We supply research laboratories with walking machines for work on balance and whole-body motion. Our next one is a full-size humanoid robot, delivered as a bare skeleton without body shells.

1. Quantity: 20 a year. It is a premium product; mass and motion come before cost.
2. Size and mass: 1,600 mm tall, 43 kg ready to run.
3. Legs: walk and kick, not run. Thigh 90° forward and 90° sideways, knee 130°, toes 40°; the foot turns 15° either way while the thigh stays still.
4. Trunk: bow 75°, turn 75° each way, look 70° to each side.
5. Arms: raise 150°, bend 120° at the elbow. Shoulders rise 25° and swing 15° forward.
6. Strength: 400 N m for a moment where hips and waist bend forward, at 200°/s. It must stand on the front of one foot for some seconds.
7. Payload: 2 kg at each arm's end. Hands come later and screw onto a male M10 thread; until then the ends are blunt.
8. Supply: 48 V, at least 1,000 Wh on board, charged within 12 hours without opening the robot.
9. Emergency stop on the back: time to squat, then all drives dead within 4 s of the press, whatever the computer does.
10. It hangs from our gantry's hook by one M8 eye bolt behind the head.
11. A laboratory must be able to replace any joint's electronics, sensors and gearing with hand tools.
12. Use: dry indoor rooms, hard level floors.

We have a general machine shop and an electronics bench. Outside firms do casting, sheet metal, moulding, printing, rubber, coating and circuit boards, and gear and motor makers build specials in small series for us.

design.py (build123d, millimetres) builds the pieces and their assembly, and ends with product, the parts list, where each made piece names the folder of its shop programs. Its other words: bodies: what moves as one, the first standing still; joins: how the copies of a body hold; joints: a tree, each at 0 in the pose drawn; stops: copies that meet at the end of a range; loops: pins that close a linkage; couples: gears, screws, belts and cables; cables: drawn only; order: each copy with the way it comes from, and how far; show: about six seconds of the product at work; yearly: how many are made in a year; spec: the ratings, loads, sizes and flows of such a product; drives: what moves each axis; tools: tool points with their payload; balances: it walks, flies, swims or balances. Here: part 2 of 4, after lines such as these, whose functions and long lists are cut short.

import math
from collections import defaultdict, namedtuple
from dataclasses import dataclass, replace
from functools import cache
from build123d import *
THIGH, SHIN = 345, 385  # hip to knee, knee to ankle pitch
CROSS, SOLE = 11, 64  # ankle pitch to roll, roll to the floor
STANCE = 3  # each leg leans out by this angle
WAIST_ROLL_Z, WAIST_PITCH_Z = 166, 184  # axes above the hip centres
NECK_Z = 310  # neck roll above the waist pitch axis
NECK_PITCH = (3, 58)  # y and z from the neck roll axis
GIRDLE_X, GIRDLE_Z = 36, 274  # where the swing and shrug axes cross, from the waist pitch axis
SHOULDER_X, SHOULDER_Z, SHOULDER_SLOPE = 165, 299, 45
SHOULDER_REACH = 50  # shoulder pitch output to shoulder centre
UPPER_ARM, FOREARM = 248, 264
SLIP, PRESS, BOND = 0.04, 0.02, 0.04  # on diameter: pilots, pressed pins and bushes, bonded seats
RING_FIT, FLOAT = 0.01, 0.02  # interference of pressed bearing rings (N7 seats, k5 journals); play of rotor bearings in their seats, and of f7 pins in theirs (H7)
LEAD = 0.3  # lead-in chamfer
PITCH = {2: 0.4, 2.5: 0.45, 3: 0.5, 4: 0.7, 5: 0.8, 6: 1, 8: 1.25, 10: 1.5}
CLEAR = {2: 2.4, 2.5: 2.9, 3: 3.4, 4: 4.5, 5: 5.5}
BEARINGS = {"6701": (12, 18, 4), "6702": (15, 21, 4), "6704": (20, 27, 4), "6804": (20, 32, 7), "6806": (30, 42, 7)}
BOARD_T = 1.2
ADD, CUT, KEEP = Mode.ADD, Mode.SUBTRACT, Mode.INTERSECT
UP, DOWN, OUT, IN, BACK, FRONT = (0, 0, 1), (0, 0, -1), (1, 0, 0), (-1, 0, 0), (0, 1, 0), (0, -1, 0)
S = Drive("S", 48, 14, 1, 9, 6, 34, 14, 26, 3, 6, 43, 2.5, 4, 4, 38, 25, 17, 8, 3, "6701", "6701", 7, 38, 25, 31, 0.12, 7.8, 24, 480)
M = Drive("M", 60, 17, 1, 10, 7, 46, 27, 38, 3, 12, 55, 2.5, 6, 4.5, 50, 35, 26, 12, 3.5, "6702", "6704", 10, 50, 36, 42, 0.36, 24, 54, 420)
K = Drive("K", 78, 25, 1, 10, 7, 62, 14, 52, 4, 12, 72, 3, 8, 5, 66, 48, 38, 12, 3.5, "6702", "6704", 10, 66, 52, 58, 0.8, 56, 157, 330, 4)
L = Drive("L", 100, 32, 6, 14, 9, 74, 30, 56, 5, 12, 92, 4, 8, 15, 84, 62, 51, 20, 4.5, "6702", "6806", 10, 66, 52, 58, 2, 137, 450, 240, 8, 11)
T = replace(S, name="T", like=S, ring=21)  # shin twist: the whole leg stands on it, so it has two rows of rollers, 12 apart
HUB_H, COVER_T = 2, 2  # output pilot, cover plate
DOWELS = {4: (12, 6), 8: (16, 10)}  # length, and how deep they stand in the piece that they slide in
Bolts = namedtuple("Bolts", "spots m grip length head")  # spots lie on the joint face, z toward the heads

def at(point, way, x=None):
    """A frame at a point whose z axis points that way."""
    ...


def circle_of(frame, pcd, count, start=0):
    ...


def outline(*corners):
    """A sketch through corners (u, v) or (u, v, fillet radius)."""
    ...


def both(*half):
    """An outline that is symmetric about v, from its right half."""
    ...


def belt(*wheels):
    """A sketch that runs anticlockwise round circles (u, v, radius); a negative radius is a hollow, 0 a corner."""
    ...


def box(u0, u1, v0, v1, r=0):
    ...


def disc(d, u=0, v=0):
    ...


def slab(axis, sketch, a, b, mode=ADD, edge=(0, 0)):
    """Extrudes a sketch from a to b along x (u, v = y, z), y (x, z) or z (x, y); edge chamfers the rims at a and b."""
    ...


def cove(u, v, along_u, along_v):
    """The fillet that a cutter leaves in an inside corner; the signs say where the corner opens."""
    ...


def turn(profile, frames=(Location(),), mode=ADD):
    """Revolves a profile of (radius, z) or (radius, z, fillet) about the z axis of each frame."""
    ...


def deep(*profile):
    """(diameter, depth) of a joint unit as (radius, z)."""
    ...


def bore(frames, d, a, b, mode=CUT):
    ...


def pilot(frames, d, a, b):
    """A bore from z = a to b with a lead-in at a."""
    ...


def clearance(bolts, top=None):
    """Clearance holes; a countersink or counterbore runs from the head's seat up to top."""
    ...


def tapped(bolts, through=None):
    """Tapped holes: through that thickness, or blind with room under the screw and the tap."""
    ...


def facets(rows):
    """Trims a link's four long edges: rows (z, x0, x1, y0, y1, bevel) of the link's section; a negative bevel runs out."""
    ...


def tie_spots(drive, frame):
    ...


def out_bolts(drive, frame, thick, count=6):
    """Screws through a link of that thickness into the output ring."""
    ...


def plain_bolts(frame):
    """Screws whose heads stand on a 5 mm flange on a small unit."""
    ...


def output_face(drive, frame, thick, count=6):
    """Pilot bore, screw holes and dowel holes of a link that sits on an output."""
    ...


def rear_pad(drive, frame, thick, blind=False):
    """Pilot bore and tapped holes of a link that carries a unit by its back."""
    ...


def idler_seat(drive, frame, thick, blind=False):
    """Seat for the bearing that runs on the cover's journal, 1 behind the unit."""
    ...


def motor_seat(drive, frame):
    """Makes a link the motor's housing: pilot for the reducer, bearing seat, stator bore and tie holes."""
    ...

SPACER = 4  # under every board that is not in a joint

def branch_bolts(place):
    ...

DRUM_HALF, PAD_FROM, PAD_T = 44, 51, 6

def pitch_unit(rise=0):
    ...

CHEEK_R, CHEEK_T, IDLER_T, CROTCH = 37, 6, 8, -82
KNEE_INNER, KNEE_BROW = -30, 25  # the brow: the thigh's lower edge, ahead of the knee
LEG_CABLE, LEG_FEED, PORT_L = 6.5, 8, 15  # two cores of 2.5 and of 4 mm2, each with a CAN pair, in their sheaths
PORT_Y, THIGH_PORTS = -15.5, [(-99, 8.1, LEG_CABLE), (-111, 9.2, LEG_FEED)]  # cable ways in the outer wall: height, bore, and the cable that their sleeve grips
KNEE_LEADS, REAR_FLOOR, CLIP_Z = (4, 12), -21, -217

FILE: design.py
def make_cable_clip():
    """Takes the pull of the two knee loops. Origin: the middle of its foot.."""
    y, half = PORT_Y - REAR_FLOOR, (KNEE_LEADS[1] - KNEE_LEADS[0]) / 2
    with BuildPart() as clip:
        slab("z", box(-half - 5, half + 5, 0, y + 2) - disc(LEG_CABLE, half, y) - disc(LEG_CABLE, -half, y), -4, 4)
    return clip.part


def make_spacer(hole, d, length):
    with BuildPart() as spacer:
        turn([(hole / 2, 0), (d / 2, 0), (d / 2, length), (hole / 2, length)])
    return spacer.part


# ---------------------------------------------------------------- shin (origin: knee centre)
KNEE_UNIT = at((KNEE_INNER, 0, 0), IN)
SHIN_TOP, SHIN_HEAD = -60, (23, 20)  # the face between knee ring and shin: half its width and depth
SHIN_BOLTS = Bolts([at((x, y, SHIN_TOP), UP) for x in (-17.5, 17.5) for y in (-13, 13)], 5, 9, 20, "cap")
SHIN_DOWELS = circle_of(at((0, 0, SHIN_TOP), UP), 35, 2)
KNEE_STOP, ANKLE_STOP = -3, -40  # the knee ring's lug meets the thigh's brow; the ankle cross's horn meets the lower shin
ANKLE_UNITS = [at((0, 30, z), BACK) for z in (-111, -174)]  # cranks behind, boards in front
SHIN_TWIST, BARREL_TOP = at((0, 0, -292), DOWN), -214
SHIN_WAY, SHIN_PORT = 7, at((0, -T.od / 2, BARREL_TOP - 6), FRONT)
ANKLE_BOARD_D, ANKLE_INLET, ANKLE_OUTLET = 56, 21, -20  # its sockets, above the centre
ANKLE_LINKS = [(18, -13), (14, -13), (-16.5, -13)]  # 48 V, ground and the CAN pair, from the upper board to the lower one's inlet
CRANK_R, CRANK_T, CRANK_PLATE = 24, 17, 6
RodEnd = namedtuple("RodEnd", "ball eye thick seat")  # seat: from the ball's centre to the face that it is screwed against
CRANK_END, HEEL_END = RodEnd(11.11, 18, 6, 4), RodEnd(14, 20, 5.5, 9)  # ISO 12240-4, bore 5; wide-angle, with a stud
ROD_D, ROD_M, ROD_THREAD, JAM_NUT_T = 8, 5, 8, 2.5
EYE_SHANK, EYE_THREAD, HEEL_STUD = 33, 20, (6, 8)
HEEL_BALL = (17.5, 28, 8)  # from the ankle's roll axis
PIN_D, BUSH_FLANGE, CROSS_X, CROSS_Y = 6, 12, 5.5, 9  # the cross's half width and depth; the bushes' flanges are its thrust washers
FORK_X, FORK_ROOF, SHIN_X, SHIN_Y = CROSS_X + 1.05, 15, 10, 7  # the lower shin at the ankle
BUSHES = [(8, at((CROSS_X, 0, 0), OUT)), (4, at((-CROSS_X, 0, 0), IN)), (8, at((0, CROSS_Y, -CROSS), BACK)), (8, at((0, -CROSS_Y, -CROSS), FRONT))]  # length and seat
ROLL_PIN, ROLL_PIN_L = at((0, -15, 0), BACK), 50
LOWER_SHIN_BOLTS = plain_bolts(SHIN_TWIST)


def swung(angle, *corners):
    """Corners (u, v, fillet radius) that are turned about the origin."""
    return [(*tuple(Vector(u, v).rotate(Axis.Z, angle))[:2], r) for u, v, r in corners]


@cache
def make_knee_ring_left():
    (x, y), top, brow = SHIN_HEAD, SHIN_TOP + SHIN_BOLTS.grip, KNEE_BROW - FLOAT
    lug = outline((0, 0), *swung(-KNEE_STOP, (-22, 32, 0), (-30, brow, 3.1), (-36, brow, 0), (-38.5, 5, 0)))
    neck = outline((-30, -24), (-y, -38, 12), (-y, SHIN_TOP), (y, SHIN_TOP), (y, top), (15, top + 4, 5), (15, -37, 5), (24, -30))  # hollow behind, where the thigh folds in
    with BuildPart() as ring:
        slab("x", disc(K.od) + neck + lug, KNEE_INNER + K.shoulder, KNEE_INNER + K.split)
        slab("z", box(-x, x, -y, y, 4), SHIN_TOP, top)
        motor_seat(K, KNEE_UNIT)
        clearance(SHIN_BOLTS)
        bore(SHIN_DOWELS, 4 - PRESS, 0, SHIN_BOLTS.grip)
    return ring.part


def make_knee_ring_right():
    """It is fitted turned about."""
    left = make_knee_ring_left()
    with BuildPart() as ring:
        mirror(left, Plane.XZ)
    return ring.part


def make_shin():
    (_, back, upper), (_, _, lower) = (tuple(frame.position) for frame in ANKLE_UNITS)
    r, pad, waist = M.od / 2, SHIN_TWIST.position.Z + T.length, (upper + lower) / 2
    half = [(33, BARREL_TOP + 6, -8), (0, lower, r), (30.5, waist, -8), (0, upper, r), (SHIN_HEAD[0] + 6, SHIN_TOP - 19, -6), (SHIN_HEAD[0], SHIN_TOP, 0)]
    with BuildPart() as shin:
        slab("y", belt((25, BARREL_TOP, 0), *half, *[(-u, v, radius) for u, v, radius in half[::-1]], (-25, BARREL_TOP, 0)), back - M.split, back - M.shoulder)
        slab("y", box(-SHIN_HEAD[0], SHIN_HEAD[0], SHIN_TOP - 16, SHIN_TOP), -SHIN_HEAD[1], SHIN_HEAD[1], edge=(1, 1))
        turn([(0, pad), (T.od / 2 - 0.5, pad), (T.od / 2, pad + 0.5), (T.od / 2, BARREL_TOP), (0, BARREL_TOP)])
        for frame in ANKLE_UNITS:
            motor_seat(M, frame)
        rear_pad(T, SHIN_TWIST, BARREL_TOP - pad - 2, blind=True)
        bore([SHIN_PORT], SHIN_WAY, -T.od / 2, 1)  # cable way
        tapped(SHIN_BOLTS)
        pilot(SHIN_DOWELS, 4 + PRESS, 0, -DOWELS[4][1])
    return shin.part


def make_ankle_board():
    with BuildPart() as board:
        shape = disc(ANKLE_BOARD_D)
        for spot in ankle_board_spots(Location()):
            shape += disc(7, spot.position.X, spot.position.Y)
        slab("z", shape, 0, BOARD_T)
        bore(ankle_board_spots(Location()), 2.7, 0, BOARD_T)
    return board.part


def ankle_board_spots(frame):
    return [spot for k, spot in enumerate(tie_spots(M, frame)) if k % 3 != 1]


CRANK_PIN = Rot(0, 0, 30) * Pos(CRANK_R, 0, CRANK_T)  # between two of the output's screws


def crank_bolt(spot):
    """The screw through a rod end's ball."""
    return Bolts([spot], 5, 2 * CRANK_END.seat, 20, "button")


def make_ankle_crank():
    """The ball stands on a cone that runs into the plate with a fillet: the rod's 2250 N bend it at every push-off."""
    root = CRANK_PLATE - CRANK_T
    with BuildPart() as crank:
        slab("z", belt((0, 0, 25), (CRANK_PIN.position.X, CRANK_PIN.position.Y, 11)), 0, CRANK_PLATE, edge=(0, 0.5))
        turn([(0, 0), (4.2, 0), (8, root, 2.6), (10.3, root), (10.3, root - 1), (0, root - 1)], [CRANK_PIN])
        output_face(M, Location(), CRANK_PLATE)
        tapped(crank_bolt(CRANK_PIN), CRANK_T)
    return crank.part


def make_rod_eye(end):
    """Its bore runs along y, its shank points down."""
    root, r, pitch = -(end.ball + end.eye) / 4, ROD_M / 2, PITCH[ROD_M]
    with BuildPart() as eye:
        Cylinder(end.eye / 2, end.thick, rotation=(90, 0, 0))
        fillet(eye.edges().filter_by(GeomType.CIRCLE), 0.15 * end.thick)
        turn([(0, root), (r + 0.4, root), (r + 0.3, -end.eye / 2 - pitch), (r, EYE_THREAD - EYE_SHANK), (r, pitch - EYE_SHANK), (r - 0.7 * pitch, -EYE_SHANK), (0, -EYE_SHANK)])
        bore([at((0, 0, 0), way) for way in (BACK, FRONT)], 0.7 * end.ball + 0.3 * end.eye, 0.45 * end.thick, 0.55 * end.thick)  # the race lies a little below the faces
        Sphere(end.ball / 2 + 0.03, mode=CUT)
    return eye.part


def make_crank_ball():
    with BuildPart() as ball:
        Sphere(CRANK_END.ball / 2)
        Box(CRANK_END.ball, 2 * CRANK_END.seat, CRANK_END.ball, mode=KEEP)
        Cylinder(ROD_M / 2, 2 * CRANK_END.seat, rotation=(90, 0, 0), mode=CUT)
    return ball.part


def make_heel_ball():
    """A ball stud; a key in its pole screws it in."""
    seat, (m, length), pole = HEEL_END.seat, HEEL_STUD, HEEL_END.ball / 2 - 1
    with BuildPart() as ball:
        Sphere(HEEL_END.ball / 2)
        bore([Location()], HEEL_END.eye, pole, seat)
        turn([(0, 0), (3.7, 0), (3.7, 2 - seat), (5, 2 - seat), (5, -seat), (m / 2, -seat), (m / 2, 0.7 - seat - length), (m / 2 - 0.7, -seat - length), (0, -seat - length)])
        with BuildSketch(Plane.XY.offset(pole)):
            RegularPolygon(2, 6, major_radius=False)
        extrude(amount=-4, mode=CUT)
    return ball.part


def rod_ends(k):
    """Ball centres of the left leg's outer (0) and inner (1) rod, at the crank and at the heel, from the knee."""
    side = 1 - 2 * k
    top = ANKLE_UNITS[k].position + Vector(side * CRANK_R, CRANK_T + CRANK_END.seat, 0)
    return top, (FOOT * Pos(side * HEEL_BALL[0], *HEEL_BALL[1:])).position


FOOT = Pos(0, 0, -SHIN - CROSS) * Rot(0, STANCE, 0)  # the sole is level


def rod_length(k):
    top, low = rod_ends(k)
    return (top - low).length - 2 * (EYE_SHANK - ROD_THREAD)


def make_ankle_rod(k):
    length = rod_length(k)
    with BuildPart() as rod:
        bore([Location()], ROD_D, 0, length, ADD)
        tapped(Bolts([at((0, 0, 0), DOWN), at((0, 0, length), UP)], ROD_M, 0, ROD_THREAD + 1, "cap"))
    return rod.part


def make_lower_shin():
    top, ankle = SHIN_TWIST.position.Z, -SHIN
    with BuildPart() as shin:
        slab("y", box(-SHIN_X, SHIN_X, ankle - 8, top - 5), -12, 12)
        slab("x", belt((0, ankle, SHIN_Y), (SHIN_Y, ankle + 20, 0), (8, ankle + 45, 0), (8, top - 5, 0), (-8, top - 5, 0), (-8, ankle + 45, 0), (-SHIN_Y, ankle + 20, 0)), -12, 12, KEEP)
        facets([(top - 12, -10, 10, -8, 8, -0.3), (top - 22, -10, 10, -8, 8, 3), (ankle + 45, -10, 10, -8, 8, 3), (ankle + 22, -10, 10, -7.1, 7.1, -0.3)])
        slab("z", disc(S.od - 10), top - 5, top, edge=(1, 0))
        slab("y", both((FORK_X + 1, ankle - SHIN_Y - 1), (FORK_X, ankle - SHIN_Y + 1.5), (FORK_X, ankle + FORK_ROOF, 3)), -12, 12, CUT)
        pilot([SHIN_TWIST], S.hub + SLIP, 0, 2.5)
        clearance(LOWER_SHIN_BOLTS)
        pilot([at((0, 0, ankle), way) for way in (OUT, IN)], PIN_D, SHIN_X, 0)
    return shin.part


def make_ankle_cross():
    """Origin: the pitch axis."""
    face = -SHIN_Y - FLOAT
    horn = swung(-ANKLE_STOP, (face, FORK_ROOF - 2, 3.1), (face, FORK_ROOF + 4.5, 0))
    with BuildPart() as cross:
        slab("x", outline((CROSS_Y, -20), (CROSS_Y, -3, 6), (5, 7.5, 6), *horn, (-22, 7, 2), (-21, 0.3, 2), (-CROSS_Y, 0.3, 1.6), (-CROSS_Y, -20)), -CROSS_X, CROSS_X)
        slab("y", box(-CROSS_X, CROSS_X, -CROSS - 6.5, 30, CROSS_X - 0.5), -30, CROSS_Y, KEEP)
        for (_, seat), half in zip(BUSHES, (CROSS_X, CROSS_X, CROSS_Y, CROSS_Y)):
            pilot([seat], PIN_D + 2, 0, -half)
    return cross.part


def make_shoulder_screw():
    """ISO 7379, 6 x 20, M5. Origin: the end of its shoulder."""
    r, top = (PIN_D - FLOAT) / 2, 2 * SHIN_X
    with BuildPart() as screw:
        turn([(0, -9.5), (2, -9.5), (2.5, -9), (2.5, -2.4), (1.93, -2.4), (1.93, 0), (r - 0.2, 0), (r, 0.2), (r, top), (5, top), (5, top + 4.1), (4.6, top + 4.5), (0, top + 4.5)])
        with BuildSketch(Plane.XY.offset(top + 4.5)):
            RegularPolygon(1.5, 6, major_radius=False)
        extrude(amount=-2.4, mode=CUT)
    return screw.part


def make_lock_nut():
    """ISO 7040, M5."""
    with BuildPart() as nut:
        with BuildSketch():
            RegularPolygon(4, 6, major_radius=False)
        extrude(amount=4.7)
        turn([(0, 4.7), (3.75, 4.7), (3.75, 5.6), (3.2, 6.2), (0, 6.2)])
        bore([Location()], 5, 0, 6.2)
    return nut.part


# ---------------------------------------------------------------- foot (origin: the ankle's roll axis)
RUBBER_T, HEEL, TOE_TIP = 3, 55, -165
FOOT_LOW = RUBBER_T - SOLE
TOE_AXIS, TOE_X = (-108, FOOT_LOW + S.od / 2 + 0.5), S.length / 2 + 6
TOE_UNIT = at((S.length / 2, *TOE_AXIS), OUT)
FOOT_END, TOE_END = TOE_AXIS[0] + S.od / 2 + 2, TOE_AXIS[0] + 6  # the toe bears on the floor under its own axis
TAIL_X, TAIL_END, TAIL_TOP, FOOT_FLOOR = 15, -55, -26, 6  # the toe ring's tail, in the foot's pocket
TAIL_BOLTS = Bolts([at((x, y, FOOT_LOW + FOOT_FLOOR), DOWN) for x in (-9, 9) for y in (-62, -75)], 4, FOOT_FLOOR, 16, "sunk")
HEEL_BALLS = [at((side * (HEEL_BALL[0] - HEEL_END.seat), *HEEL_BALL[1:]), (side, 0, 0)) for side in (1, -1)]
TOE_CHEEK_X, TOE_CHEEK_END = -S.length / 2 - 1, TOE_TIP + 12
TOE_BOLTS = Bolts([at((TOE_CHEEK_X, y, FOOT_LOW + z), IN) for y, z in ((-139, 6), (-139, 20), (-148, 10))], 3, 5, 12, "sunk")
TOE_SLOT = (TOE_CHEEK_X, S.length / 2, TOE_AXIS[0] - S.od / 2 - 1.5, TOE_AXIS[0] + 30, 3.1)


def foot_plan():
    return both((22, HEEL, 18), (20, -20, 150), (27, FOOT_END, 2))


def toe_plan():
    return both((TOE_X, TOE_AXIS[0] + 20), (TOE_X, TOE_TIP, 12))


def toe_side():
    return belt((*TOE_AXIS, 19), (TOE_TIP + 5, FOOT_LOW + 7, 5), (TOE_TIP, FOOT_LOW, 0), (TOE_END, FOOT_LOW, 0))


def make_foot():
    gap = CROSS_Y + 1.05
    with BuildPart() as foot:
        slab("x", outline((HEEL, FOOT_LOW), (HEEL, -38, 10), (35, -9, 15), (35, 14, 6), (gap, 14, 6), (gap, -10, 3), (-gap, -10, 3), (-gap, 7, 1), (-17, 7, 4), (-47, -13, 60),
                          (FOOT_END, -24, 4), (FOOT_END, FOOT_LOW)), -30, 30)
        slab("z", foot_plan(), FOOT_LOW, 20, KEEP)
        slab("y", both((30, FOOT_LOW), (30, -34, 10), (22, -12, 15), (8.5, -3, 6), (8.5, 20)), FOOT_END - 1, HEEL + 1, KEEP)
        slab("x", outline((-30, FOOT_LOW + 6, 5), (44, FOOT_LOW + 6, 5), (44, -40, 5), (24, -20, 8), (-12, -20, 8), (-30, -34, 5)), -30, 30, CUT)
        slab("z", box(-8.5, 8.5, -44, -20, 4.2), -26, 20, CUT)
        slab("z", box(-TAIL_X - 0.1, TAIL_X + 0.1, FOOT_END - 10, TAIL_END + 6.5, 6.2), FOOT_LOW + FOOT_FLOOR, 20, CUT)
        pilot([ROLL_PIN], PIN_D, ROLL_PIN_L, 0)
        bore(HEEL_BALLS[:1], HEEL_STUD[0], 0, 2 * (HEEL_END.seat - HEEL_BALL[0]))
        clearance(TAIL_BOLTS)
    return foot.part


def make_toe_ring():
    """Motor housing of the toe's joint."""
    (y, z), low = TOE_AXIS, FOOT_LOW + FOOT_FLOOR
    with BuildPart() as ring:
        slab("x", belt((y, z, S.od / 2), (y + 19, low - 4, -4), (TAIL_END, low, 0), (TAIL_END, TAIL_TOP, 0)), S.length / 2 - S.split, S.length / 2 - S.shoulder)
        slab("x", box(FOOT_END, TAIL_END, low, TAIL_TOP), -TAIL_X, TAIL_X)
        motor_seat(S, TOE_UNIT)
        tapped(TAIL_BOLTS)
    return ring.part


def make_toe():
    with BuildPart() as toe:
        slab("x", toe_side(), -TOE_X, TOE_X)
        slab("z", toe_plan(), FOOT_LOW, 0, KEEP)
        slab("z", box(-2 * TOE_X, *TOE_SLOT[1:]), FOOT_LOW, 0, CUT)
        slab("x", box(TOE_CHEEK_END - 0.1, 0, FOOT_LOW, 0), TOE_CHEEK_X, -TOE_X, CUT)
        output_face(S, TOE_UNIT, 6)
        tapped(TOE_BOLTS)
    return toe.part


def make_toe_cheek():
    with BuildPart() as cheek:
        slab("x", toe_side() & box(TOE_CHEEK_END, 0, FOOT_LOW, 0), TOE_CHEEK_X, -TOE_X)
        idler_seat(S, TOE_UNIT, 5)
        clearance(TOE_BOLTS)
    return cheek.part


def make_sole():
    with BuildPart() as sole:
        slab("z", foot_plan(), 0, RUBBER_T)
        bore([Pos(spot.position.X, spot.position.Y) for spot in TAIL_BOLTS.spots], 9.5, 0, RUBBER_T)
    return sole.part


def make_toe_sole():
    with BuildPart() as sole:
        slab("z", (toe_plan() & box(-40, 40, TOE_TIP - 1, TOE_END)) - box(*TOE_SLOT), 0, RUBBER_T)
    return sole.part


def make_sole_sensor():
    with BuildPart() as sensor:
        slab("x", outline((-43.5, -26), (-20.5, -26), (-20.5, -4), (-31, -8), (-31, -12), (-43.5, -15)), -8, 8)
        slab("z", box(-8, 8, -43.5, -20.5, 4.2), -30, 0, KEEP)
    return sensor.part


# ---------------------------------------------------------------- chest (origin: waist pitch axis)
CORE_Y, WING_Z, DECK_Z, DECK_T = 33, 51, 170, 6
SIDE_X, SIDE_T = 80, 6
COVER_Y = {-1: -87, 1: 122}  # inner faces of the front and back covers: room for three and for five nested layers of 18650 cells
COVER_LOW, COVER_TOP = 47, 249
BACK_LOW = 79  # the back cover clears the waist's roll unit
TOP_Z = 241
SHRUG_Z, SHRUG_PAD = 84, 29
SHRUG_BALL = (92, -32, 59)
SHRUG = at((SHRUG_PAD + S.length, 0, SHRUG_Z), OUT)
SWING = at((GIRDLE_X, 0, DECK_Z + M.length), UP)
NECK_ROLL = at((0, -26, NECK_Z), FRONT)
SIDES = (Location(), Rot(0, 0, 180))
WAIST_CHEEK_BOLTS = Bolts([at((DRUM_HALF, y, WING_Z + 4.4), OUT) for y in (-14, -5, 5, 14)], 4, 9, 16, "cap")
WING_H, DOWEL_D, DOWEL_L = 18, 8, 20
WAIST_DOWELS = [at((DRUM_HALF, y, WING_Z + WING_H / 2), OUT) for y in (-25, 25)]  # they carry the waist's torque
SIDE_BOLTS = Bolts([at((SIDE_X, y, DECK_Z - DECK_T / 2), OUT) for y in (-24, 0, 24)], 3, SIDE_T, 12, "sunk")
BATTERY_BOLTS = Bolts([at((SIDE_X, y, z), OUT) for y in (-59, 59) for z in (146, 164)], 4, SIDE_T, 12, "sunk")  # in the left plate alone
RUNNER_Z, RUNNER_H, GROOVE, PACK_PLAY = 176, 8, 3, 0.5  # the packs slide in on runners, in a groove of each side plate
TOP_BOLTS = Bolts([at((0, y, TOP_Z), UP) for y in (-27, -9, 9)], 4, 10, 20, "cap")
TOP_RIB = 15
LIFTING_EYE = at((0, 68, TOP_Z + TOP_RIB), UP, BACK)  # the hoist's strap goes up from here, behind the head
COVER_SCREWS = [(83, 194), (83, 156), (83, 124), (83, 93), (83, 60)]
SLOPE_BOLTS = Bolts([at((x, COVER_Y[-1], 219), FRONT) for x in (-58, 58)], 2.5, 3, 8, "button")  # in ears of the front pack
SILL_T, SILL_H = 6, 8  # the bar that stiffens the front cover's lower edge
SILL_BOLTS = Bolts([at((side * x, COVER_Y[-1], COVER_LOW + SILL_H / 2), FRONT) for side in (1, -1) for x in (36, 72)], 2.5, 3, 8, "button")
BAY_Z = 137
POWER_BOARD = (64, 50)
POWER_BOARD_AT = at((-SHRUG_PAD - SPACER, 0, BAY_Z), IN)
CONTACTOR_STUD, CHASE_Y, RISER_X = 11, 28, 16  # cables cross the frame in notches at both its edges
PACK_SOCKETS = {-1: (19.5, 16.3), 1: (3, 16.3)}  # on the power board, behind the right side plate's window: the front and the back pack's
LEG_PADS, WAIST_PADS = [(-5.8, 20.5), (-21, 20.5), (-13.4, 20.5), (-21, 12.8)], [(28.3, 7.8), (28.3, 13.2)]  # plus and minus of each
CAN_PADS = [(3.7 + 5.5 * k, -18) for k in range(4)]  # left leg, right leg, waist with neck, arms
POWER_HOLES = [(side * u, v) for side in (1, -1) for u, v in ((20, -10), (28, 21))]
POWER_BOLTS = Bolts([POWER_BOARD_AT * Pos(u, v, -SPACER) for u, v in POWER_HOLES], 2.5, SPACER + BOARD_T, 10, "cap")
POST_D, POST_L, POST_HOLE, DISC_SPRING = 7, 15, 4.3, 0.4  # two brass posts pass the wall, from the contactor's terminals to plated holes of the power board
POST_BOLTS = Bolts([POWER_BOARD_AT * Pos(side * CONTACTOR_STUD, 0, -POST_L) for side in (1, -1)], 4, POST_L + BOARD_T + DISC_SPRING, 25, "cap")
COMPUTER_AT = SIDES[1] * POWER_BOARD_AT
COMPUTER_HOLES = [(side * 28, v) for side in (1, -1) for v in (-19, 21)]
COMPUTER_BOLTS = Bolts([COMPUTER_AT * Pos(u, v, -SPACER) for u, v in COMPUTER_HOLES], 2.5, SPACER + 3, 12, "cap")
FAN_S, FAN_T, FAN_PITCH, FAN_BORE, FAN_HUB, FAN_ARM = 40, 10, 32, 37.4, 21, 2
FAN_SEAT = Pos(0, -5, 34.5)  # on the computer's fins; it draws air up through them, and blows it out through the left side plate
FAN_AT = FAN_SEAT * at((0, 0, FAN_T), DOWN, BACK)
FAN_BOLTS = Bolts(circle_of(FAN_SEAT, FAN_PITCH * math.sqrt(2), 4, 45), 3, FAN_T, 16, "button")
CONTACTOR_BOLTS = Bolts([at((SHRUG_PAD - 6, y, BAY_Z), OUT) for y in (-14, 14)], 4, 6, 12, "sunk")
STOP_BUTTON = at((0, COVER_Y[1], 268), BACK)
EAR_T = 6
WAIST_BRANCH = at((-DRUM_HALF - EAR_T - SPACER, 66, 62), IN)  # on an ear of the idler cheek, under the back pack
FEED_CLIP, CLIP_BORE = at((-DRUM_HALF - 9, -30, 48), IN, BACK), 10  # it takes the pull of the legs' feeds off the power board
FEED_CLIP_BOLTS = Bolts([Pos(CLIP_BORE, 0, 0)], 3, 2, 8, "cap")
PANEL_T, PANEL_Z, SWITCH_HOLE, CHARGE_HOLE = 2.5, 147, 15, 12.2
MAIN_SWITCH, CHARGE_SOCKET = at((-SIDE_X - PANEL_T, -15, PANEL_Z), IN), at((-SIDE_X, 15, PANEL_Z), IN)


def cover_bolts(way):
    """Edge screws of the front (-1) or back (1) cover."""
    points = [(side * x, z) for side in (1, -1) for x, z in COVER_SCREWS[:5 if way < 0 else 4] + [(22, TOP_Z + 3.5)]]
    return Bolts([at((x, COVER_Y[way], z), (0, way, 0)) for x, z in points], 2.5, 3, 8, "button")


def shrug_room():
    return disc(S.od + 0.6, 0, SHRUG_Z)


def make_waist_cheek(idler=False):
    top, thick = WING_Z + WING_H, IDLER_T if idler else CHEEK_T
    with BuildPart() as cheek:
        slab("x", belt((0, 0, 26 if idler else 35), (CORE_Y, WING_Z - 7, 0), (CORE_Y - 3, top - 3, 3), (3 - CORE_Y, top - 3, 3), (-CORE_Y, WING_Z - 7, 0)) - shrug_room(), DRUM_HALF, DRUM_HALF + 9)
        slab("y", outline((DRUM_HALF, -40), (DRUM_HALF + thick, -40), (DRUM_HALF + thick, 36, 10), (DRUM_HALF + 9, 44), (DRUM_HALF + 9, top), (DRUM_HALF, top)), -40, 40, KEEP)
        if idler:
            idler_seat(L, SIDES[1] * pitch_unit(), IDLER_T)
            bolts = branch_bolts(SIDES[1] * WAIST_BRANCH)
            _, y, z = bolts.spots[1].position
            slab("x", outline((y - 5, z - 5, 4.9), (-CORE_Y - 8, z - 5, 8), (1 - CORE_Y, z - 13), (4 - CORE_Y, z + 5), (y - 5, z + 5, 4.9)), DRUM_HALF, DRUM_HALF + EAR_T)
            tapped(bolts, EAR_T)
            tapped(FEED_CLIP_BOLTS._replace(spots=[SIDES[1] * FEED_CLIP * spot for spot in FEED_CLIP_BOLTS.spots]), 9)
        else:
            output_face(L, pitch_unit(), CHEEK_T)
            pilot(WAIST_DOWELS, DOWEL_D - PRESS, 9, 0)
        clearance(WAIST_CHEEK_BOLTS)
    return cheek.part


def make_feed_clip():
    """Origin: under the middle of its loop."""
    r = CLIP_BORE / 2 + 1
    with BuildPart() as clip:
        slab("y", disc(2 * r, 0, r) + box(0, CLIP_BORE + 4, 0, FEED_CLIP_BOLTS.grip) - disc(CLIP_BORE, 0, r), -3.5, 3.5)
        clearance(FEED_CLIP_BOLTS)
    return clip.part


def make_chest_frame():
    wall, under = SHRUG_PAD - 6, DECK_Z - DECK_T
    with BuildPart() as frame:
        shape = both((wall, 106, 6), (wall, WING_Z), (DRUM_HALF, WING_Z), (DRUM_HALF, WING_Z + WING_H), (SHRUG_PAD, WING_Z + WING_H), (SHRUG_PAD, under, 4.2), (SIDE_X, under), (SIDE_X, DECK_Z),
                     (4.5, DECK_Z), (4.5, TOP_Z))
        slab("y", shape - box(-wall, wall, 112, under, 6), -CORE_Y, CORE_Y)
        slab("x", box(-22, 22, DECK_Z + 8, TOP_Z - 16, 8), -5, 5, CUT)
        for side in (1, -1):
            slab("x", shrug_room(), side * SHRUG_PAD, side * DRUM_HALF, CUT)
            notch = sorted((side * (CHASE_Y - 4), side * (CORE_Y + 4)))
            slab("x", box(*notch, BAY_Z - 15, BAY_Z + 15), -SHRUG_PAD, SHRUG_PAD, CUT)
            slab("z", box(side * RISER_X - 4.5, side * RISER_X + 4.5, CHASE_Y - 4, CORE_Y + 4), under - 6, DECK_Z, CUT)
            bore([at((-wall, side * CONTACTOR_STUD, BAY_Z), IN)], POST_D + 2, 0, 6)
        slab("z", box(-RISER_X, RISER_X, -CORE_Y - 4, 4 - CHASE_Y), 106, 112, CUT)
        for side in SIDES:
            rear_pad(S, side * SHRUG, 8)
            rear_pad(M, side * SWING, DECK_T)
            for bolts in (WAIST_CHEEK_BOLTS, SIDE_BOLTS):
                tapped(bolts._replace(spots=[side * spot for spot in bolts.spots]))
        for bolts in (POWER_BOLTS, COMPUTER_BOLTS):
            tapped(bolts, 8)
        pilot(WAIST_DOWELS, DOWEL_D + PRESS, 0, wall - DRUM_HALF)
        clearance(CONTACTOR_BOLTS)
        tapped(TOP_BOLTS)
    return frame.part


@cache
def side_plate():
    front, back = COVER_Y.values()
    with BuildPart() as plate:
        slab("x", outline((back, COVER_LOW + 3), (back, 200), (40, 200, 6), (28, DECK_Z + 4, 6), (-28, DECK_Z + 4, 6), (-40, 200, 6), (front, 200), (front, COVER_LOW + 3)), SIDE_X, SIDE_X + SIDE_T)
        slab("x", box(front + 21, back - 21, 30, 128, 16) + box(0, back, 30, BACK_LOW + 3), SIDE_X, SIDE_X + SIDE_T, CUT)
        slab("x", box(front, back, RUNNER_Z, RUNNER_Z + RUNNER_H), SIDE_X, SIDE_X + GROOVE, CUT)
        clearance(SIDE_BOLTS)
        for way in (-1, 1):
            bolts = cover_bolts(way)
            tapped(bolts._replace(spots=[spot for spot in bolts.spots if spot.position.X > SIDE_X]))
    return plate.part


def make_side_plate_left():
    blank = side_plate()
    with BuildPart() as plate:
        add(blank)
        clearance(BATTERY_BOLTS)
        z = (COMPUTER_AT * FAN_SEAT).position.Z
        slab("x", both((FAN_S / 2, z - FAN_S / 2 - 1, 6), (FAN_S / 2 + 4, 128, 6.2), (FAN_S, 128), (FAN_S, 130)), SIDE_X, SIDE_X + SIDE_T)
        for k, half in enumerate((12, 17, 19, 17, 12), -2):
            slab("x", box(-half, half, z + 7.2 * k - 2.6, z + 7.2 * k + 2.6, 2.59), SIDE_X, SIDE_X + SIDE_T, CUT)  # the fan's grille
    return plate.part


def make_side_plate_right():
    blank = side_plate()
    with BuildPart() as plate:
        mirror(blank, Plane.YZ)
        slab("x", box(-29, 29, PANEL_Z - 13, PANEL_Z + 13, 12), -SIDE_X - PANEL_T, -SIDE_X - SIDE_T, CUT)  # sunk panel for switch and charging socket
        bore([MAIN_SWITCH], SWITCH_HOLE, 0, -PANEL_T)
        bore([CHARGE_SOCKET], CHARGE_HOLE, 0, PANEL_T)
    return plate.part


def make_main_switch():
    r = SWITCH_HOLE / 2 - 0.15
    with BuildPart() as switch:
        turn([(0, -12), (r, -12), (r, 0), (9, 0), (9, 1.8, 0.9), (0, 1.8)])
        slab("x", outline((-5.5, 1), (5.5, 1), (5, 3.5), (0, 2), (-5.5, 2)), -3, 3)
        for side in (1, -1):
            slab("y", outline((side * (r - 1), -PANEL_T), (side * (r + 0.6), -PANEL_T), (side * (r - 0.2), -11), (side * (r - 1), -11)), -2.5, 2.5)  # sprung wing
            slab("z", box(-2.4, 2.4, side * 3.5 - 0.4, side * 3.5 + 0.4), -12, -19)
    return switch.part


def make_charge_socket():
    with BuildPart() as socket:
        turn([(0, -6.5), (6, -6.5), (6, -2), (7.5, -2), (7.5, 0), (6, 0), (6, 9.1), (5.6, 9.5), (4.8, 9.5), (4.8, 1), (0, 1)])
        bore(circle_of(Location(), 5.4, 2), 1, -10, 7.5, ADD)
    return socket.part


def make_chest_cover(way=-1):
    inner, outer = COVER_Y[way], COVER_Y[way] + 3 * way
    low = COVER_LOW if way < 0 else BACK_LOW
    with BuildPart() as cover:
        slab("y", both((86, low, 4), (87, 100, 200), (89.5, 135, 200), (89.5, 199, 4), (29, COVER_TOP, 4)), inner, outer, edge=(0, 1))
        for x, half, top, foot in ((0, 30, 222, low + 12), (55, 14, 212, low + 20), (-55, 14, 212, low + 20)):
            slab("y", box(x - half, x + half, foot, top, half), outer - way, outer + 2 * way, edge=(0, 1.5))
            slab("y", box(x - half + 3, x + half - 3, foot + 3, top - 3, half - 3), inner, outer, CUT)
        clearance(cover_bolts(way))
        if way < 0:
            clearance(SLOPE_BOLTS)
            clearance(SILL_BOLTS)
    return cover.part


def make_chest_sill():
    with BuildPart() as sill:
        slab("x", box(COVER_Y[-1], COVER_Y[-1] + SILL_T, COVER_LOW, COVER_LOW + SILL_H), 1 - SIDE_X, SIDE_X - 1)
        tapped(SILL_BOLTS, SILL_T)
    return sill.part

def make_chest_top():
    """Ties the covers together, and carries the neck, the lifting eye and the stop button."""
    (front, back), top, rib, y, eye = COVER_Y.values(), TOP_Z + 7, TOP_Z + TOP_RIB, S.length - 26, LIFTING_EYE.position.Y
    with BuildPart() as plate:
        slab("z", both((29, front), (29, -50, 8), (13, -30, 10), (13, 37, 10), (29, 57, 8), (29, back)), TOP_Z, top)
        slab("x", outline((-50, top), (-44, top, 8), (-34, rib, 4), (eye + 13, rib, 4), (eye + 23, top, 8), (eye + 29, top), (eye + 29, TOP_Z), (-50, TOP_Z)), -13, 13)
        slab("y", belt((0, NECK_Z, S.od / 2), (-13, NECK_Z - 40, 0), (-13, top, 0), (13, top, 0), (13, NECK_Z - 40, 0)), y, y + 7)
        for foot, way in ((y, -1), (y + 7, 1)):
            slab("x", cove(foot, rib, way * 3.2, 3.2), -13, 13)
        slab("y", both((29, top), (24, top + 17, 5)), front + 8, front + 14)  # collar
        slab("y", belt((0, STOP_BUTTON.position.Z, 14), (-29, top, 0), (29, top, 0)), back - 4, back)
        bore([STOP_BUTTON], 16.2, 0, -4)
        bore([LIFTING_EYE], 8, 0, -TOP_RIB)
        rear_pad(S, NECK_ROLL, 7)
        clearance(TOP_BOLTS, TOP_RIB + 1)
        for way in (-1, 1):
            bolts = cover_bolts(way)
            tapped(bolts._replace(spots=[spot for spot in bolts.spots if spot.position.Z > TOP_Z]))
    return plate.part


def make_lifting_eye():
    """DIN 580, M8. Origin: the underside of its collar."""
    with BuildPart() as eye:
        turn([(0, -13), (3.25, -13), (4, -12.25), (4, 0), (10, 0), (10, 2.7), (2.2, 6), (0, 6)])
        with Locations(at((0, 0, 18), BACK)):
            Torus(14, 4)
    return eye.part


def pack_screws(way):
    return BATTERY_BOLTS._replace(spots=[spot for spot in BATTERY_BOLTS.spots if way * spot.position.Y > 0])


def make_battery(way):
    """The front (-1) or back (1) pack."""
    inner, outer, x = way * (CORE_Y + PACK_PLAY), COVER_Y[way] - way * PACK_PLAY, SIDE_X - PACK_PLAY
    low, high = RUNNER_Z, RUNNER_Z + RUNNER_H - PACK_PLAY
    with BuildPart() as pack:
        slab("y", both((75, 76, 4), (75, 126), (x, 134), (x, low), (x + GROOVE, low), (x + GROOVE, high), (x, high), (x, 193), (28, 238)), inner, outer)
        slab("x", outline((outer, 212), (outer - 12 * way, 212), (outer - 12 * way, 234), (outer - 3 * way, 234), (outer - 3 * way, 228), (outer, 228)), -22, 22, CUT)  # finger grip
        bore(pack_screws(way).spots, 12, 0, -1, ADD)
        tapped(pack_screws(way), 8)
        if way < 0:
            for spot in SLOPE_BOLTS.spots:
                u, _, v = spot.position
                slab("y", belt((u, v, 4), (0.9 * u, v - 10, 4)), COVER_Y[way], COVER_Y[way] + 10)
            tapped(SLOPE_BOLTS, 7)
    return pack.part


def make_power_board():
    with BuildPart() as board:
        slab("z", box(-POWER_BOARD[0] / 2, POWER_BOARD[0] / 2, -POWER_BOARD[1] / 2, POWER_BOARD[1] / 2, 3), 0, BOARD_T)
        bore([Pos(u, v) for u, v in POWER_HOLES], 2.7, 0, BOARD_T)
        bore(circle_of(Location(), 2 * CONTACTOR_STUD, 2), POST_HOLE, 0, BOARD_T)
    return board.part


def make_computer():
    """Origin: its foot."""
    (_, v, top), half, base = FAN_SEAT.position, FAN_S / 2, 22
    with BuildPart() as computer:
        slab("z", box(-32, 32, -23, 25, 3) - box(24, 36, -15, 15, 3) - box(-36, -24, -15, 15, 3), 0, 3)
        slab("z", box(-24, 24, -6, 24, 2), 3, base - 2)
        slab("z", box(-half, half, v - half, v + half), base - 2, base)
        for k in range(-6, 7):
            slab("z", box(3 * k - 0.4, 3 * k + 0.4, v - half, v + half), base, top)
        bore(FAN_BOLTS.spots, 6, base - top, 0, ADD)
        tapped(FAN_BOLTS, 8)
        bore([Pos(u, v) for u, v in COMPUTER_HOLES], CLEAR[2.5], 0, 3)
    return computer.part


def make_fan_frame():
    """Origin: the middle of its outlet; the air flows toward -z."""
    reach = (FAN_BORE - FAN_HUB) / 2 + 1.5
    with BuildPart() as frame:
        slab("z", box(-FAN_S / 2, FAN_S / 2, -FAN_S / 2, FAN_S / 2, 3.4) - disc(FAN_BORE), 0, FAN_T)
        slab("z", disc(FAN_HUB), 0, FAN_ARM)
        with BuildSketch():
            with PolarLocations((FAN_HUB + reach) / 2 - 1, 3, -90):
                Rectangle(reach, 3.8)
        extrude(amount=FAN_ARM)
        bore(circle_of(Location(), FAN_PITCH * math.sqrt(2), 4, 45), 3.5, 0, FAN_T)
        slab("z", box(-1.25, 1.25, -FAN_S, 1 - FAN_HUB / 2), 0, 1.25, CUT)  # channel for the leads
    return frame.part


def make_fan_rotor():
    low, high, tip = FAN_ARM + 0.4, FAN_T - 0.5, FAN_BORE / 2 - 0.58
    with BuildPart() as blade:
        for r, lean in ((FAN_HUB / 2 - 0.6, 48), (tip + 2, 28)):
            c, s = math.cos(math.radians(lean)), math.sin(math.radians(lean))
            half = 0.47 * (high - low - 0.8) / s
            with BuildSketch(Plane((r, 0, (low + high) / 2), (0, c, s), (1, 0, 0))):
                with BuildLine():
                    ThreePointArc((-half, 0), (0, 0.14 * half + 0.5 + FAN_S / 150), (half, 0))
                    ThreePointArc((half, 0), (0, 0.14 * half), (-half, 0))
                make_face()
        loft()
        slab("z", disc(2 * tip), low, high, KEEP)
    with BuildPart() as rotor:
        turn([(0, low), (FAN_HUB / 2, low), (FAN_HUB / 2, high, 0.84), (0, high)])
        with PolarLocations(0, 7):
            add(blade.part)
    return rotor.part


def make_contactor():
    with BuildPart() as contactor:
        slab("x", box(-22, 22, BAY_Z - 18, BAY_Z + 18, 4), -12, SHRUG_PAD - 6)
        bore(POST_BOLTS.spots, 10, -6, 0, ADD)
        tapped(POST_BOLTS, 11)
        tapped(CONTACTOR_BOLTS, 8)
    return contactor.part


def make_stop_button():
    with BuildPart() as button:
        turn([(0, -30), (8, -30), (8, 0), (11, 0), (11, 7), (7, 7), (7, 11), (15, 11), (15, 16, 3), (0, 19)])
    return button.part


def make_stop_nut():
    with BuildPart() as nut:
        turn([(8, -8), (11, -8), (11, -4), (8, -4)])
    return nut.part


def make_inertial_sensor():
    """Its cup fits the journal under the waist's yaw unit. Origin: its rim."""
    seat = BEARINGS[K.idler][0] + BOND
    with BuildPart() as sensor:
        turn(deep((seat, 0), (33, 0), (33, 32), (16, 46), (11, 46), (11, 62), (8, 62), (8, K.journal_h + 1), (seat, K.journal_h + 1)))
    return sensor.part


# ---------------------------------------------------------------- shoulder girdle
BALL_D, BALL_HALF, RACE_D, RACE_T = 12, 7, 15, 5  # wide-angle spherical bearing, bore 4
SHRUG_T = SHRUG_BALL[0] - BALL_HALF - SHRUG_PAD - S.length
SHRUG_R = math.hypot(SHRUG_BALL[1], SHRUG_BALL[2] - SHRUG_Z)
POST_H, POST_Y, POST_WAY = GIRDLE_Z - DECK_Z - M.length, 12, 7
SHOULDER = Pos(SHOULDER_X, 0, SHOULDER_Z)
CLAVICLE = SHOULDER * Rot(0, 90 - SHOULDER_SLOPE, 0) * Pos(0, 0, -SHOULDER_REACH)  # the pitch unit's output; z runs up its axis
HINGE = (CLAVICLE.inverse() * Pos(GIRDLE_X, 0, GIRDLE_Z)).position
CLAVICLE_Y, EAR_Y = 34, 22
GIRDLE_BUSH = (8, 7.5, 15)  # bore, length and flange
STRUT_PIN = at((24, -36, -24), FRONT)
STRUT_TOP = (CLAVICLE * STRUT_PIN * Pos(0, 0, BALL_HALF)).position - Vector(SHRUG_BALL)
STRUT_RISE, STRUT_LEAN = math.hypot(STRUT_TOP.Y, STRUT_TOP.Z), math.degrees(math.atan2(-STRUT_TOP.Y, STRUT_TOP.Z))
ARM_SOCKET = at((-55, 0, -5), UP)


def ball_bolt(spot):
    """The screw through a strut's ball."""
    return Bolts([spot], 4, 2 * BALL_HALF, 22, "button")


def make_ball_race():
    with BuildPart() as race:
        bore([Location()], RACE_D, -RACE_T / 2, RACE_T / 2, ADD)
        Sphere(BALL_D / 2 + 0.03, mode=CUT)
    return race.part


def make_joint_ball():
    with BuildPart() as ball:
        Sphere(BALL_D / 2)
        bore([Location()], 5.6, -BALL_HALF, BALL_HALF, ADD)
        bore([Location()], 4.05, -BALL_HALF, BALL_HALF)
    return ball.part


def make_shrug_crank():
    with BuildPart() as crank:
        slab("z", belt((0, 0, 18), (SHRUG_R, 0, 6)), 0, 6, edge=(0, 0.5))
        bore([Pos(SHRUG_R, 0)], 9, 5, SHRUG_T, ADD)
        output_face(S, Location(), 6)
        tapped(ball_bolt(Pos(SHRUG_R, 0, SHRUG_T)), SHRUG_T)
    return crank.part


def make_girdle_post():
    """Origin: the swing unit's output."""
    with BuildPart() as post:
        slab("z", disc(50), 0, 6, edge=(0, 1))
        slab("y", belt((0, POST_H, 11), (-7, POST_H - 18, 0), (-7, 5, 0), (7, 5, 0), (7, POST_H - 18, 0)), -POST_Y, POST_Y)
        for side in (1, -1):
            slab("y", cove(side * 7, 6, side * 3.2, 3.2), -POST_Y, POST_Y)
        pilot([Location()], M.hub + SLIP, 0, HUB_H + 0.5)
        bore([Location()], POST_WAY, 0, 10)
        slab("y", box(-3.5, 3.5, 6, 20, 3.49), -POST_Y, POST_Y, CUT)  # cable way
        clearance(out_bolts(M, Location(), 6), 7)
        pilot([at((0, 0, POST_H), way) for way in (BACK, FRONT)], GIRDLE_BUSH[0] + 2, POST_Y, 0)
    return post.part


@cache
def make_clavicle_left():
    u, v = HINGE.X, HINGE.Z
    with BuildPart() as clavicle:
        slab("y", belt((u, v, 12), (-38, -20 - M.split, -20), (28, 3 - M.split, 3), (23, -13, 8), (-60, -13, 8), (-112, -16, -40)), -CLAVICLE_Y, CLAVICLE_Y, edge=(2, 2))
        slab("z", outline((40, -40), (40, 40), (-40, 40), (-44, CLAVICLE_Y + 1, 10), (-72, EAR_Y, 30), (-100, EAR_Y), (-100, -EAR_Y), (-72, -EAR_Y, 30), (-44, -CLAVICLE_Y - 1, 10), (-40, -40)), -90, 0, KEEP)
        slab("z", disc(M.od + 4) + box(0, 40, -M.od / 2 - 2, M.od / 2 + 2), -M.shoulder, 0, CUT)
        slab("z", disc(M.od + 2), -M.split, -70, CUT)
        slab("y", box(-100, -40, -80, round(v) + 14), -POST_Y - 1 - SLIP, POST_Y + 1 + SLIP, CUT)
        bore([STRUT_PIN], 9, 0, -5, ADD)
        motor_seat(M, Location())
        tapped(ball_bolt(STRUT_PIN))
        bore([at((u, 0, v), BACK)], GIRDLE_BUSH[0], -EAR_Y + 2, EAR_Y + 2)
        pilot([ARM_SOCKET], 16 + BOND, 0, -12)
        bore([ARM_SOCKET], 9, 0, -70)
    return clavicle.part


def make_clavicle_right():
    left = make_clavicle_left()
    with BuildPart() as clavicle:
        mirror(left, Plane.XZ)
    return clavicle.part


def make_arm_socket():
    with BuildPart() as socket:
        turn([(4, -11), (8, -11), (8, 0), (13, 0), (13, 4), (11, 4), (11, 7), (12.5, 7), (12.5, 15), (11, 16.5), (4, 16.5)])
    return socket.part


def make_strut():
    """Origin: the lower ball; the upper eye faces forward, the lower one outward."""
    u, v = STRUT_TOP.X, STRUT_RISE
    with BuildPart() as strut:
        slab("y", outline((-RACE_T / 2, -11), (RACE_T / 2, -11), (RACE_T / 2, 12.5, 15), (7, 22, 40), (22, 105, 300), (u + 4, v - 22, 100), (u + 19, v + 13, 3), (u + 2, v + 14, 6), (u - 13, v + 2, 6), (u - 9, v - 25, 60),
                          (14, 105, 300), (-RACE_T / 2, 18, 40)), -11, 11)
        slab("x", belt((0, 0, 10), (36, 30, -30), (6, 100, 0), (RACE_T / 2, v - 22, 0), (RACE_T / 2, v + 20, 0), (-RACE_T / 2, v + 20, 0), (-RACE_T / 2, v - 22, 0), (-6, 100, 0), (-36, 30, -30)), -5, 70, KEEP)
        pilot([at((0, 0, 0), OUT), at((0, 0, 0), IN), at((u, 0, v), BACK), at((u, 0, v), FRONT)], RACE_D - PRESS, RACE_T / 2, 0)
    return strut.part


# ---------------------------------------------------------------- arm
SHOULDER_ROLL = at((0, -M.length / 2, 0), FRONT)
ARM_TWIST = at((0, 0, -170), DOWN)
ELBOW = at((0, S.length / 2, 0), BACK)
FORK_Y = S.length / 2 + 1
FORK_FLANGE = Pos(0, 0, UPPER_ARM) * ARM_TWIST
ELBOW_CHEEK_BOLTS = Bolts([at((x, -FORK_Y, z), FRONT) for x in (-5.5, 5.5) for z in (30, 38)], 3, 3, 8, "cap")
FOREARM_TWIST = at((0, 0, -122), DOWN)
CONE_HUB_D, CONE_HUB_H, CONE_D, CONE_TIP = 41, 14, 47, 26
KNOB_D, KNOB_FLAT, KNOB_M, KNOB_THREAD = 50, 21, 10, 18
CONE_LENGTH = FOREARM - 122 - KNOB_FLAT
CONE_BOLTS = Bolts([Rot(0, 0, 30 + 60 * k) * at((CONE_HUB_D / 2, 0, 9), OUT) for k in range(6)], 2.5, (CONE_D - CONE_HUB_D) / 2, 8, "button")


def make_shoulder_bracket():
    """Origin: shoulder centre; z runs up the pitch axis."""
    flange, half = Pos(0, 0, -SHOULDER_REACH), M.length / 2
    with BuildPart() as bracket:
        slab("y", belt((0, 0, M.od / 2), (-25.5, -44, 0), (25.5, -44, 0)), -24, half + 6)
        slab("z", disc(50), -SHOULDER_REACH, -44)
        slab("y", disc(M.od + 1) + box(-40, 40, -17, 40), -30, half, CUT)
        rear_pad(M, SHOULDER_ROLL, 6)
        pilot([flange], M.hub + SLIP, 0, HUB_H + 0.5)
        clearance(out_bolts(M, flange, 6), 40)
    return bracket.part


def make_upper_arm():
    """Origin: shoulder centre."""
    front, pad = -M.length / 2 - 7, ARM_TWIST.position.Z + S.length
    with BuildPart() as arm:
        slab("y", belt((0, 0, 29.5), (-80, -52, -60), (-30, pad + 20, -10), (-24.5, pad + 10, 0), (24.5, pad + 10, 0), (30, pad + 20, -10), (80, -52, -60)), front, 20, edge=(1.5, 0))
        slab("x", outline((front, 35), (front + 7, 35), (front + 7, -63, 10), (17, -80, 14), (17, pad + 10), (-24.5, pad + 10), (front, -88, 40)), -35, 35, KEEP)
        slab("z", disc(S.od), pad, pad + 10)
        slab("y", box(-15, 15, pad + 15, -70, 6), -14, 30, CUT)
        slab("y", box(-35, 35, -43, 35) - disc(54), front, front + 1, CUT)  # the face is set back round the boss, down to a step
        output_face(M, SHOULDER_ROLL, 7, 12)
        rear_pad(S, ARM_TWIST, 16, blind=True)
        slab("y", box(-12, 12, pad + 15, pad + 29, 3), front, 0, CUT)  # window over the plug
    return arm.part


def make_elbow_fork():
    """Origin: elbow centre."""
    top = UPPER_ARM + ARM_TWIST.position.Z
    with BuildPart() as fork:
        turn([(0, -18), (34, -18), (34, 44, 30), (S.od / 2, top - 8, 10), (S.od / 2, top), (0, top)])
        slab("y", belt((0, 0, 17.5), (54.5, 36, -40), (25, top - 8, 0), (25, top, 0), (-25, top, 0), (-25, top - 8, 0), (-54.5, 36, -40)), -FORK_Y - 6, FORK_Y + 5, KEEP)
        slab("x", outline((-40, 44), (-FORK_Y, 44), (-FORK_Y, 26), (-13, 26), (-13, top - 14, 5), (9.5, top - 14, 5), (9.5, 26), (S.length / 2, 26), (S.length / 2, -20), (-40, -20)), -30, 30, CUT)
        output_face(S, ELBOW, 6)
        pilot([FORK_FLANGE], S.hub + SLIP, 0, HUB_H + 0.5)
        bore([FORK_FLANGE], S.port, 0, 20)  # cable way
        clearance(out_bolts(S, FORK_FLANGE, 6))
        bore(out_bolts(S, FORK_FLANGE, 6).spots, 7, 3, 60)
        tapped(ELBOW_CHEEK_BOLTS)
    return fork.part


def make_elbow_cheek():
    with BuildPart() as cheek:
        slab("y", belt((0, 0, 17), (14, 26, 0), (14, 44, 0), (-14, 44, 0), (-14, 26, 0)), -FORK_Y - 6, -FORK_Y, edge=(1.5, 0))
        idler_seat(S, ELBOW, 6, blind=True)
        clearance(ELBOW_CHEEK_BOLTS, 7)
    return cheek.part


def make_forearm_link():
    pad = FOREARM_TWIST.position.Z + S.length
    with BuildPart() as link:
        slab("y", belt((0, 0, S.od / 2), (-24.3, pad + 6, 0), (24.3, pad + 6, 0)) - disc(36, 0, -47), S.length / 2 - S.split, S.length / 2 - S.shoulder)
        slab("z", disc(S.od), pad, pad + 6)
        motor_seat(S, ELBOW)
        rear_pad(S, FOREARM_TWIST, 6)
        bore([FOREARM_TWIST], S.port, -S.length, -S.length - 14)
    return link.part


def make_cone_hub():
    """Origin: the twist unit's output."""
    r = (CONE_HUB_D - SLIP) / 2
    with BuildPart() as hub:
        turn([(S.hub / 2 + SLIP / 2, LEAD), (S.hub / 2 + LEAD, 0), (CONE_D / 2, 0), (CONE_D / 2, 3), (r, 3), (r, CONE_HUB_H - 0.5), (r - 0.5, CONE_HUB_H), (S.hub / 2 + SLIP / 2, CONE_HUB_H)])
        clearance(out_bolts(S, Location(), 6), CONE_HUB_H)
        tapped(CONE_BOLTS)
    return hub.part


def make_forearm_cone():
    r, end = CONE_HUB_D / 2, CONE_LENGTH
    with BuildPart() as cone:
        turn([(r + LEAD, 3), (CONE_D / 2, 3), (CONE_D / 2, 15), (CONE_TIP / 2, end), (KNOB_M / 2 - 1, end), (KNOB_M / 2 - 1, end + 3), (KNOB_M / 2, end + 3), (KNOB_M / 2, end + 15), (KNOB_M / 2 - 1, end + 16), (0, end + 16),
              (0, 93), (12.5, 93), (r, 16), (r, 3 + LEAD)])
        bore(CONE_BOLTS.spots, CLEAR[2.5], -1, 4)
    return cone.part


def make_ball_knob():
    """Origin: its flat."""
    with BuildPart() as knob:
        with Locations((0, 0, KNOB_FLAT)):
            Sphere(KNOB_D / 2)
        slab("z", disc(KNOB_D), -KNOB_D, 0, CUT)
        turn([(0, 0), (KNOB_M / 2 + 0.8, 0), (KNOB_M / 2, 0.8), (KNOB_M / 2, KNOB_THREAD + 1), (0, KNOB_THREAD + 1)], mode=CUT)
    return knob.part


# ---------------------------------------------------------------- neck and head
NECK_FRONT = at((0, -26, 0), FRONT)
NECK_PITCH_UNIT = at((S.length / 2, *NECK_PITCH), OUT)  # from the roll axis
CARRIER_FACE = at((S.length / 2, 0, 0), OUT)  # from the pitch axis
NECK_YAW = at((0, 0, 34 + S.length), UP)  # from the pitch axis
HEAD_Z = WAIST_PITCH_Z + NECK_Z + NECK_PITCH[1] + 34 + S.length + 804  # the yaw output above the floor
HEAD_WALL, HEAD_SPLIT, BULKHEAD_T, NECK_HOLE = 2.5, 22, 4, 100
HEAD_ROWS = [(1350, 0, -58, -58, -58), (1352, 10, -70, -45, -58), (1357, 19, -80, -33, -57), (1367, 30, -87, -17, -55), (1385, 43, -93, 8, -49), (1410, 55, -96, 42, -34),  # height, half width, front, back,
             (1440, 64, -98, 68, -18), (1480, 70, -98, 83, -8), (1520, 71, -93, 87, -2), (1553, 65, -78, 82, 2), (1578, 50, -53, 69, 8), (1592, 33, -26, 50, 12),  # widest line
             (1598, 17, -5, 33, 14), (1600, 0, 14, 14, 14)]
HEAD_SCREWS = [(x, z) for x in (-40, 40) for z in (35, 85)]
HEAD_BOLTS = Bolts([at((x, HEAD_SPLIT - BULKHEAD_T, z), BACK) for x, z in HEAD_SCREWS], 3, BULKHEAD_T + 3, 12, "cap")
SPEAKER = at((0, HEAD_SPLIT - BULKHEAD_T, 58), FRONT)


def make_neck_link():
    y, z = NECK_PITCH
    with BuildPart() as link:
        slab("y", belt((0, 0, 23.5), (13, 26, 0), (13, 31, 0), (-13, 31, 0), (-13, 26, 0)), -32, -26)
        slab("z", outline((13, -26), (13, y + 8, 8), (-S.length / 2, y + 14), (-S.length / 2, y - 14), (-13, -20, 8), (-13, -26)), 26, 31)
        slab("x", belt((y, z, S.od / 2), (y - 14, 26, 0), (y + 14, 26, 0)), -30, -S.length / 2)
        pilot([NECK_FRONT], S.hub + SLIP, 0, HUB_H + 0.5)
        bore([NECK_FRONT], 5, 0, 6)
        bore(circle_of(NECK_FRONT, 39, 8, 22.5), 2.4, 0, 6)  # spare holes for a collar
        clearance(out_bolts(S, NECK_FRONT, 6), 7)
        rear_pad(S, NECK_PITCH_UNIT, 6)
    return link.part


def make_head_carrier():
    with BuildPart() as carrier:
        slab("x", belt((0, 0, 18), (18, 34, 0), (-18, 34, 0)), S.length / 2, S.length / 2 + 6)
        slab("z", belt((0, 0, S.od / 2), (S.length / 2 + 6, -18, 0), (S.length / 2 + 6, 18, 0)), 28, 34)
        output_face(S, CARRIER_FACE, 6)
        rear_pad(S, NECK_YAW, 6)
    return carrier.part


def make_head_bulkhead():
    """Origin: the yaw unit's output.."""
    with BuildPart() as bulkhead:
        slab("y", both((18, 0), (18, 8, 6), (46, 30, 8), (46, 91, 6)), HEAD_SPLIT - BULKHEAD_T, HEAD_SPLIT)
        slab("z", box(-18, 18, -18, HEAD_SPLIT + 18, 18) & box(-20, 20, -20, HEAD_SPLIT), 0, 5)
        bore([SPEAKER], 34, 0, -BULKHEAD_T)
        pilot([Location()], S.hub + SLIP, 0, 5)
        clearance(plain_bolts(Location()))
        bore(HEAD_BOLTS.spots, CLEAR[3], 0, BULKHEAD_T)
    return bulkhead.part


def make_speaker():
    with BuildPart() as speaker:
        turn([(0, 0), (20, 0), (20, 4), (18, 4), (6, 1.5), (0, 2.5)])
        turn([(0, 0), (16.5, 0), (16.5, -4), (10, -8), (10, -16), (0, -16)])
    return speaker.part


@cache
def egg(wall=0):
    """The head's outer body, or the room inside a wall: one smooth skin through the rows, from the yaw unit's output."""
    around, skin = 24, []
    for z, half, front, back, widest in HEAD_ROWS:
        middle, depth = (front + back) / 2, (back - front) / 2
        skin.append([Vector(half * math.sin(t), middle + depth * math.cos(t) + (widest - middle) * math.sin(t) ** 2 * 0.6, z - HEAD_Z) for t in (math.tau * k / around for k in range(around))])
    if wall:
        inward = lambda i, k: (skin[i][(k + 1) % around] - skin[i][k - 1]).cross(skin[i + 1][k] - skin[i - 1][k]).normalized()
        skin = [[p + wall * (Vector(UP) if i == 0 else Vector(DOWN) if i == len(skin) - 1 else inward(i, k)) for k, p in enumerate(row)] for i, row in enumerate(skin)]
    hoops = [Wire([Edge.make_spline(row, periodic=True, parameters=list(range(around + 1)))]) for row in skin[1:-1]]
    return Solid.make_loft([Vertex(*skin[0][0]), *hoops, Vertex(*skin[-1][0])])


def head_half(front):
    way = -1 if front else 1
    foot = HEAD_SPLIT - BULKHEAD_T if front else HEAD_SPLIT
    with BuildPart() as posts:
        bore([at((x, foot, z), (0, way, 0)) for x, z in HEAD_SCREWS], 9 if front else 11, 0, 130, ADD)
        add(egg(HEAD_WALL / 2), mode=KEEP)
    with BuildPart() as shell:
        add(egg())
        slab("y", box(-90, 90, -120, 180), HEAD_SPLIT, HEAD_SPLIT + 130 * way, KEEP)
        add(egg(HEAD_WALL), mode=CUT)
        bore([Location()], NECK_HOLE, -120, -10)
        add(posts.part)
        if front:
            bore(HEAD_BOLTS.spots, 4, 0, -8)  # heat-set inserts
        else:
            bore(HEAD_BOLTS.spots, CLEAR[3], 0, HEAD_BOLTS.grip)
            bore(HEAD_BOLTS.spots, 6.6, HEAD_BOLTS.grip, 90)
    return shell.part


def make_head_face():
    return head_half(True)


def make_head_back():
    return head_half(False)


def make_insert():
    with BuildPart() as insert:
        turn([(1.5, 0), (2, 0), (2, -6), (1.5, -6)])
    return insert.part


# ---------------------------------------------------------------- the pieces: what each is made of, or sold as
PIECES, MAKERS = {}, {}
SILVER, DARK, BLACK = "#d9dadc anodised aluminium", "#4a4a4c anodised aluminium", "#1e1e20 anodised aluminium"


def made(name, maker, *sizes, material="aluminium 7075-T6", finish=SILVER):
    PIECES[name] = {"folder": name.lower().replace(" ", "_"), "material": material, "finish": finish}
    MAKERS[name] = lambda: maker(*sizes)


def bought(name, sold_as, maker, *sizes, **more):
    PIECES[name] = {"bought": sold_as, **more}
    MAKERS[name] = lambda: maker(*sizes)


def female(spots, m, depth, pitch=None):
    return [{"male": False, "d": m, "pitch": pitch or PITCH[m], "from": tuple(spot.position), "to": tuple((spot * Pos(0, 0, -depth)).position)} for spot in spots]
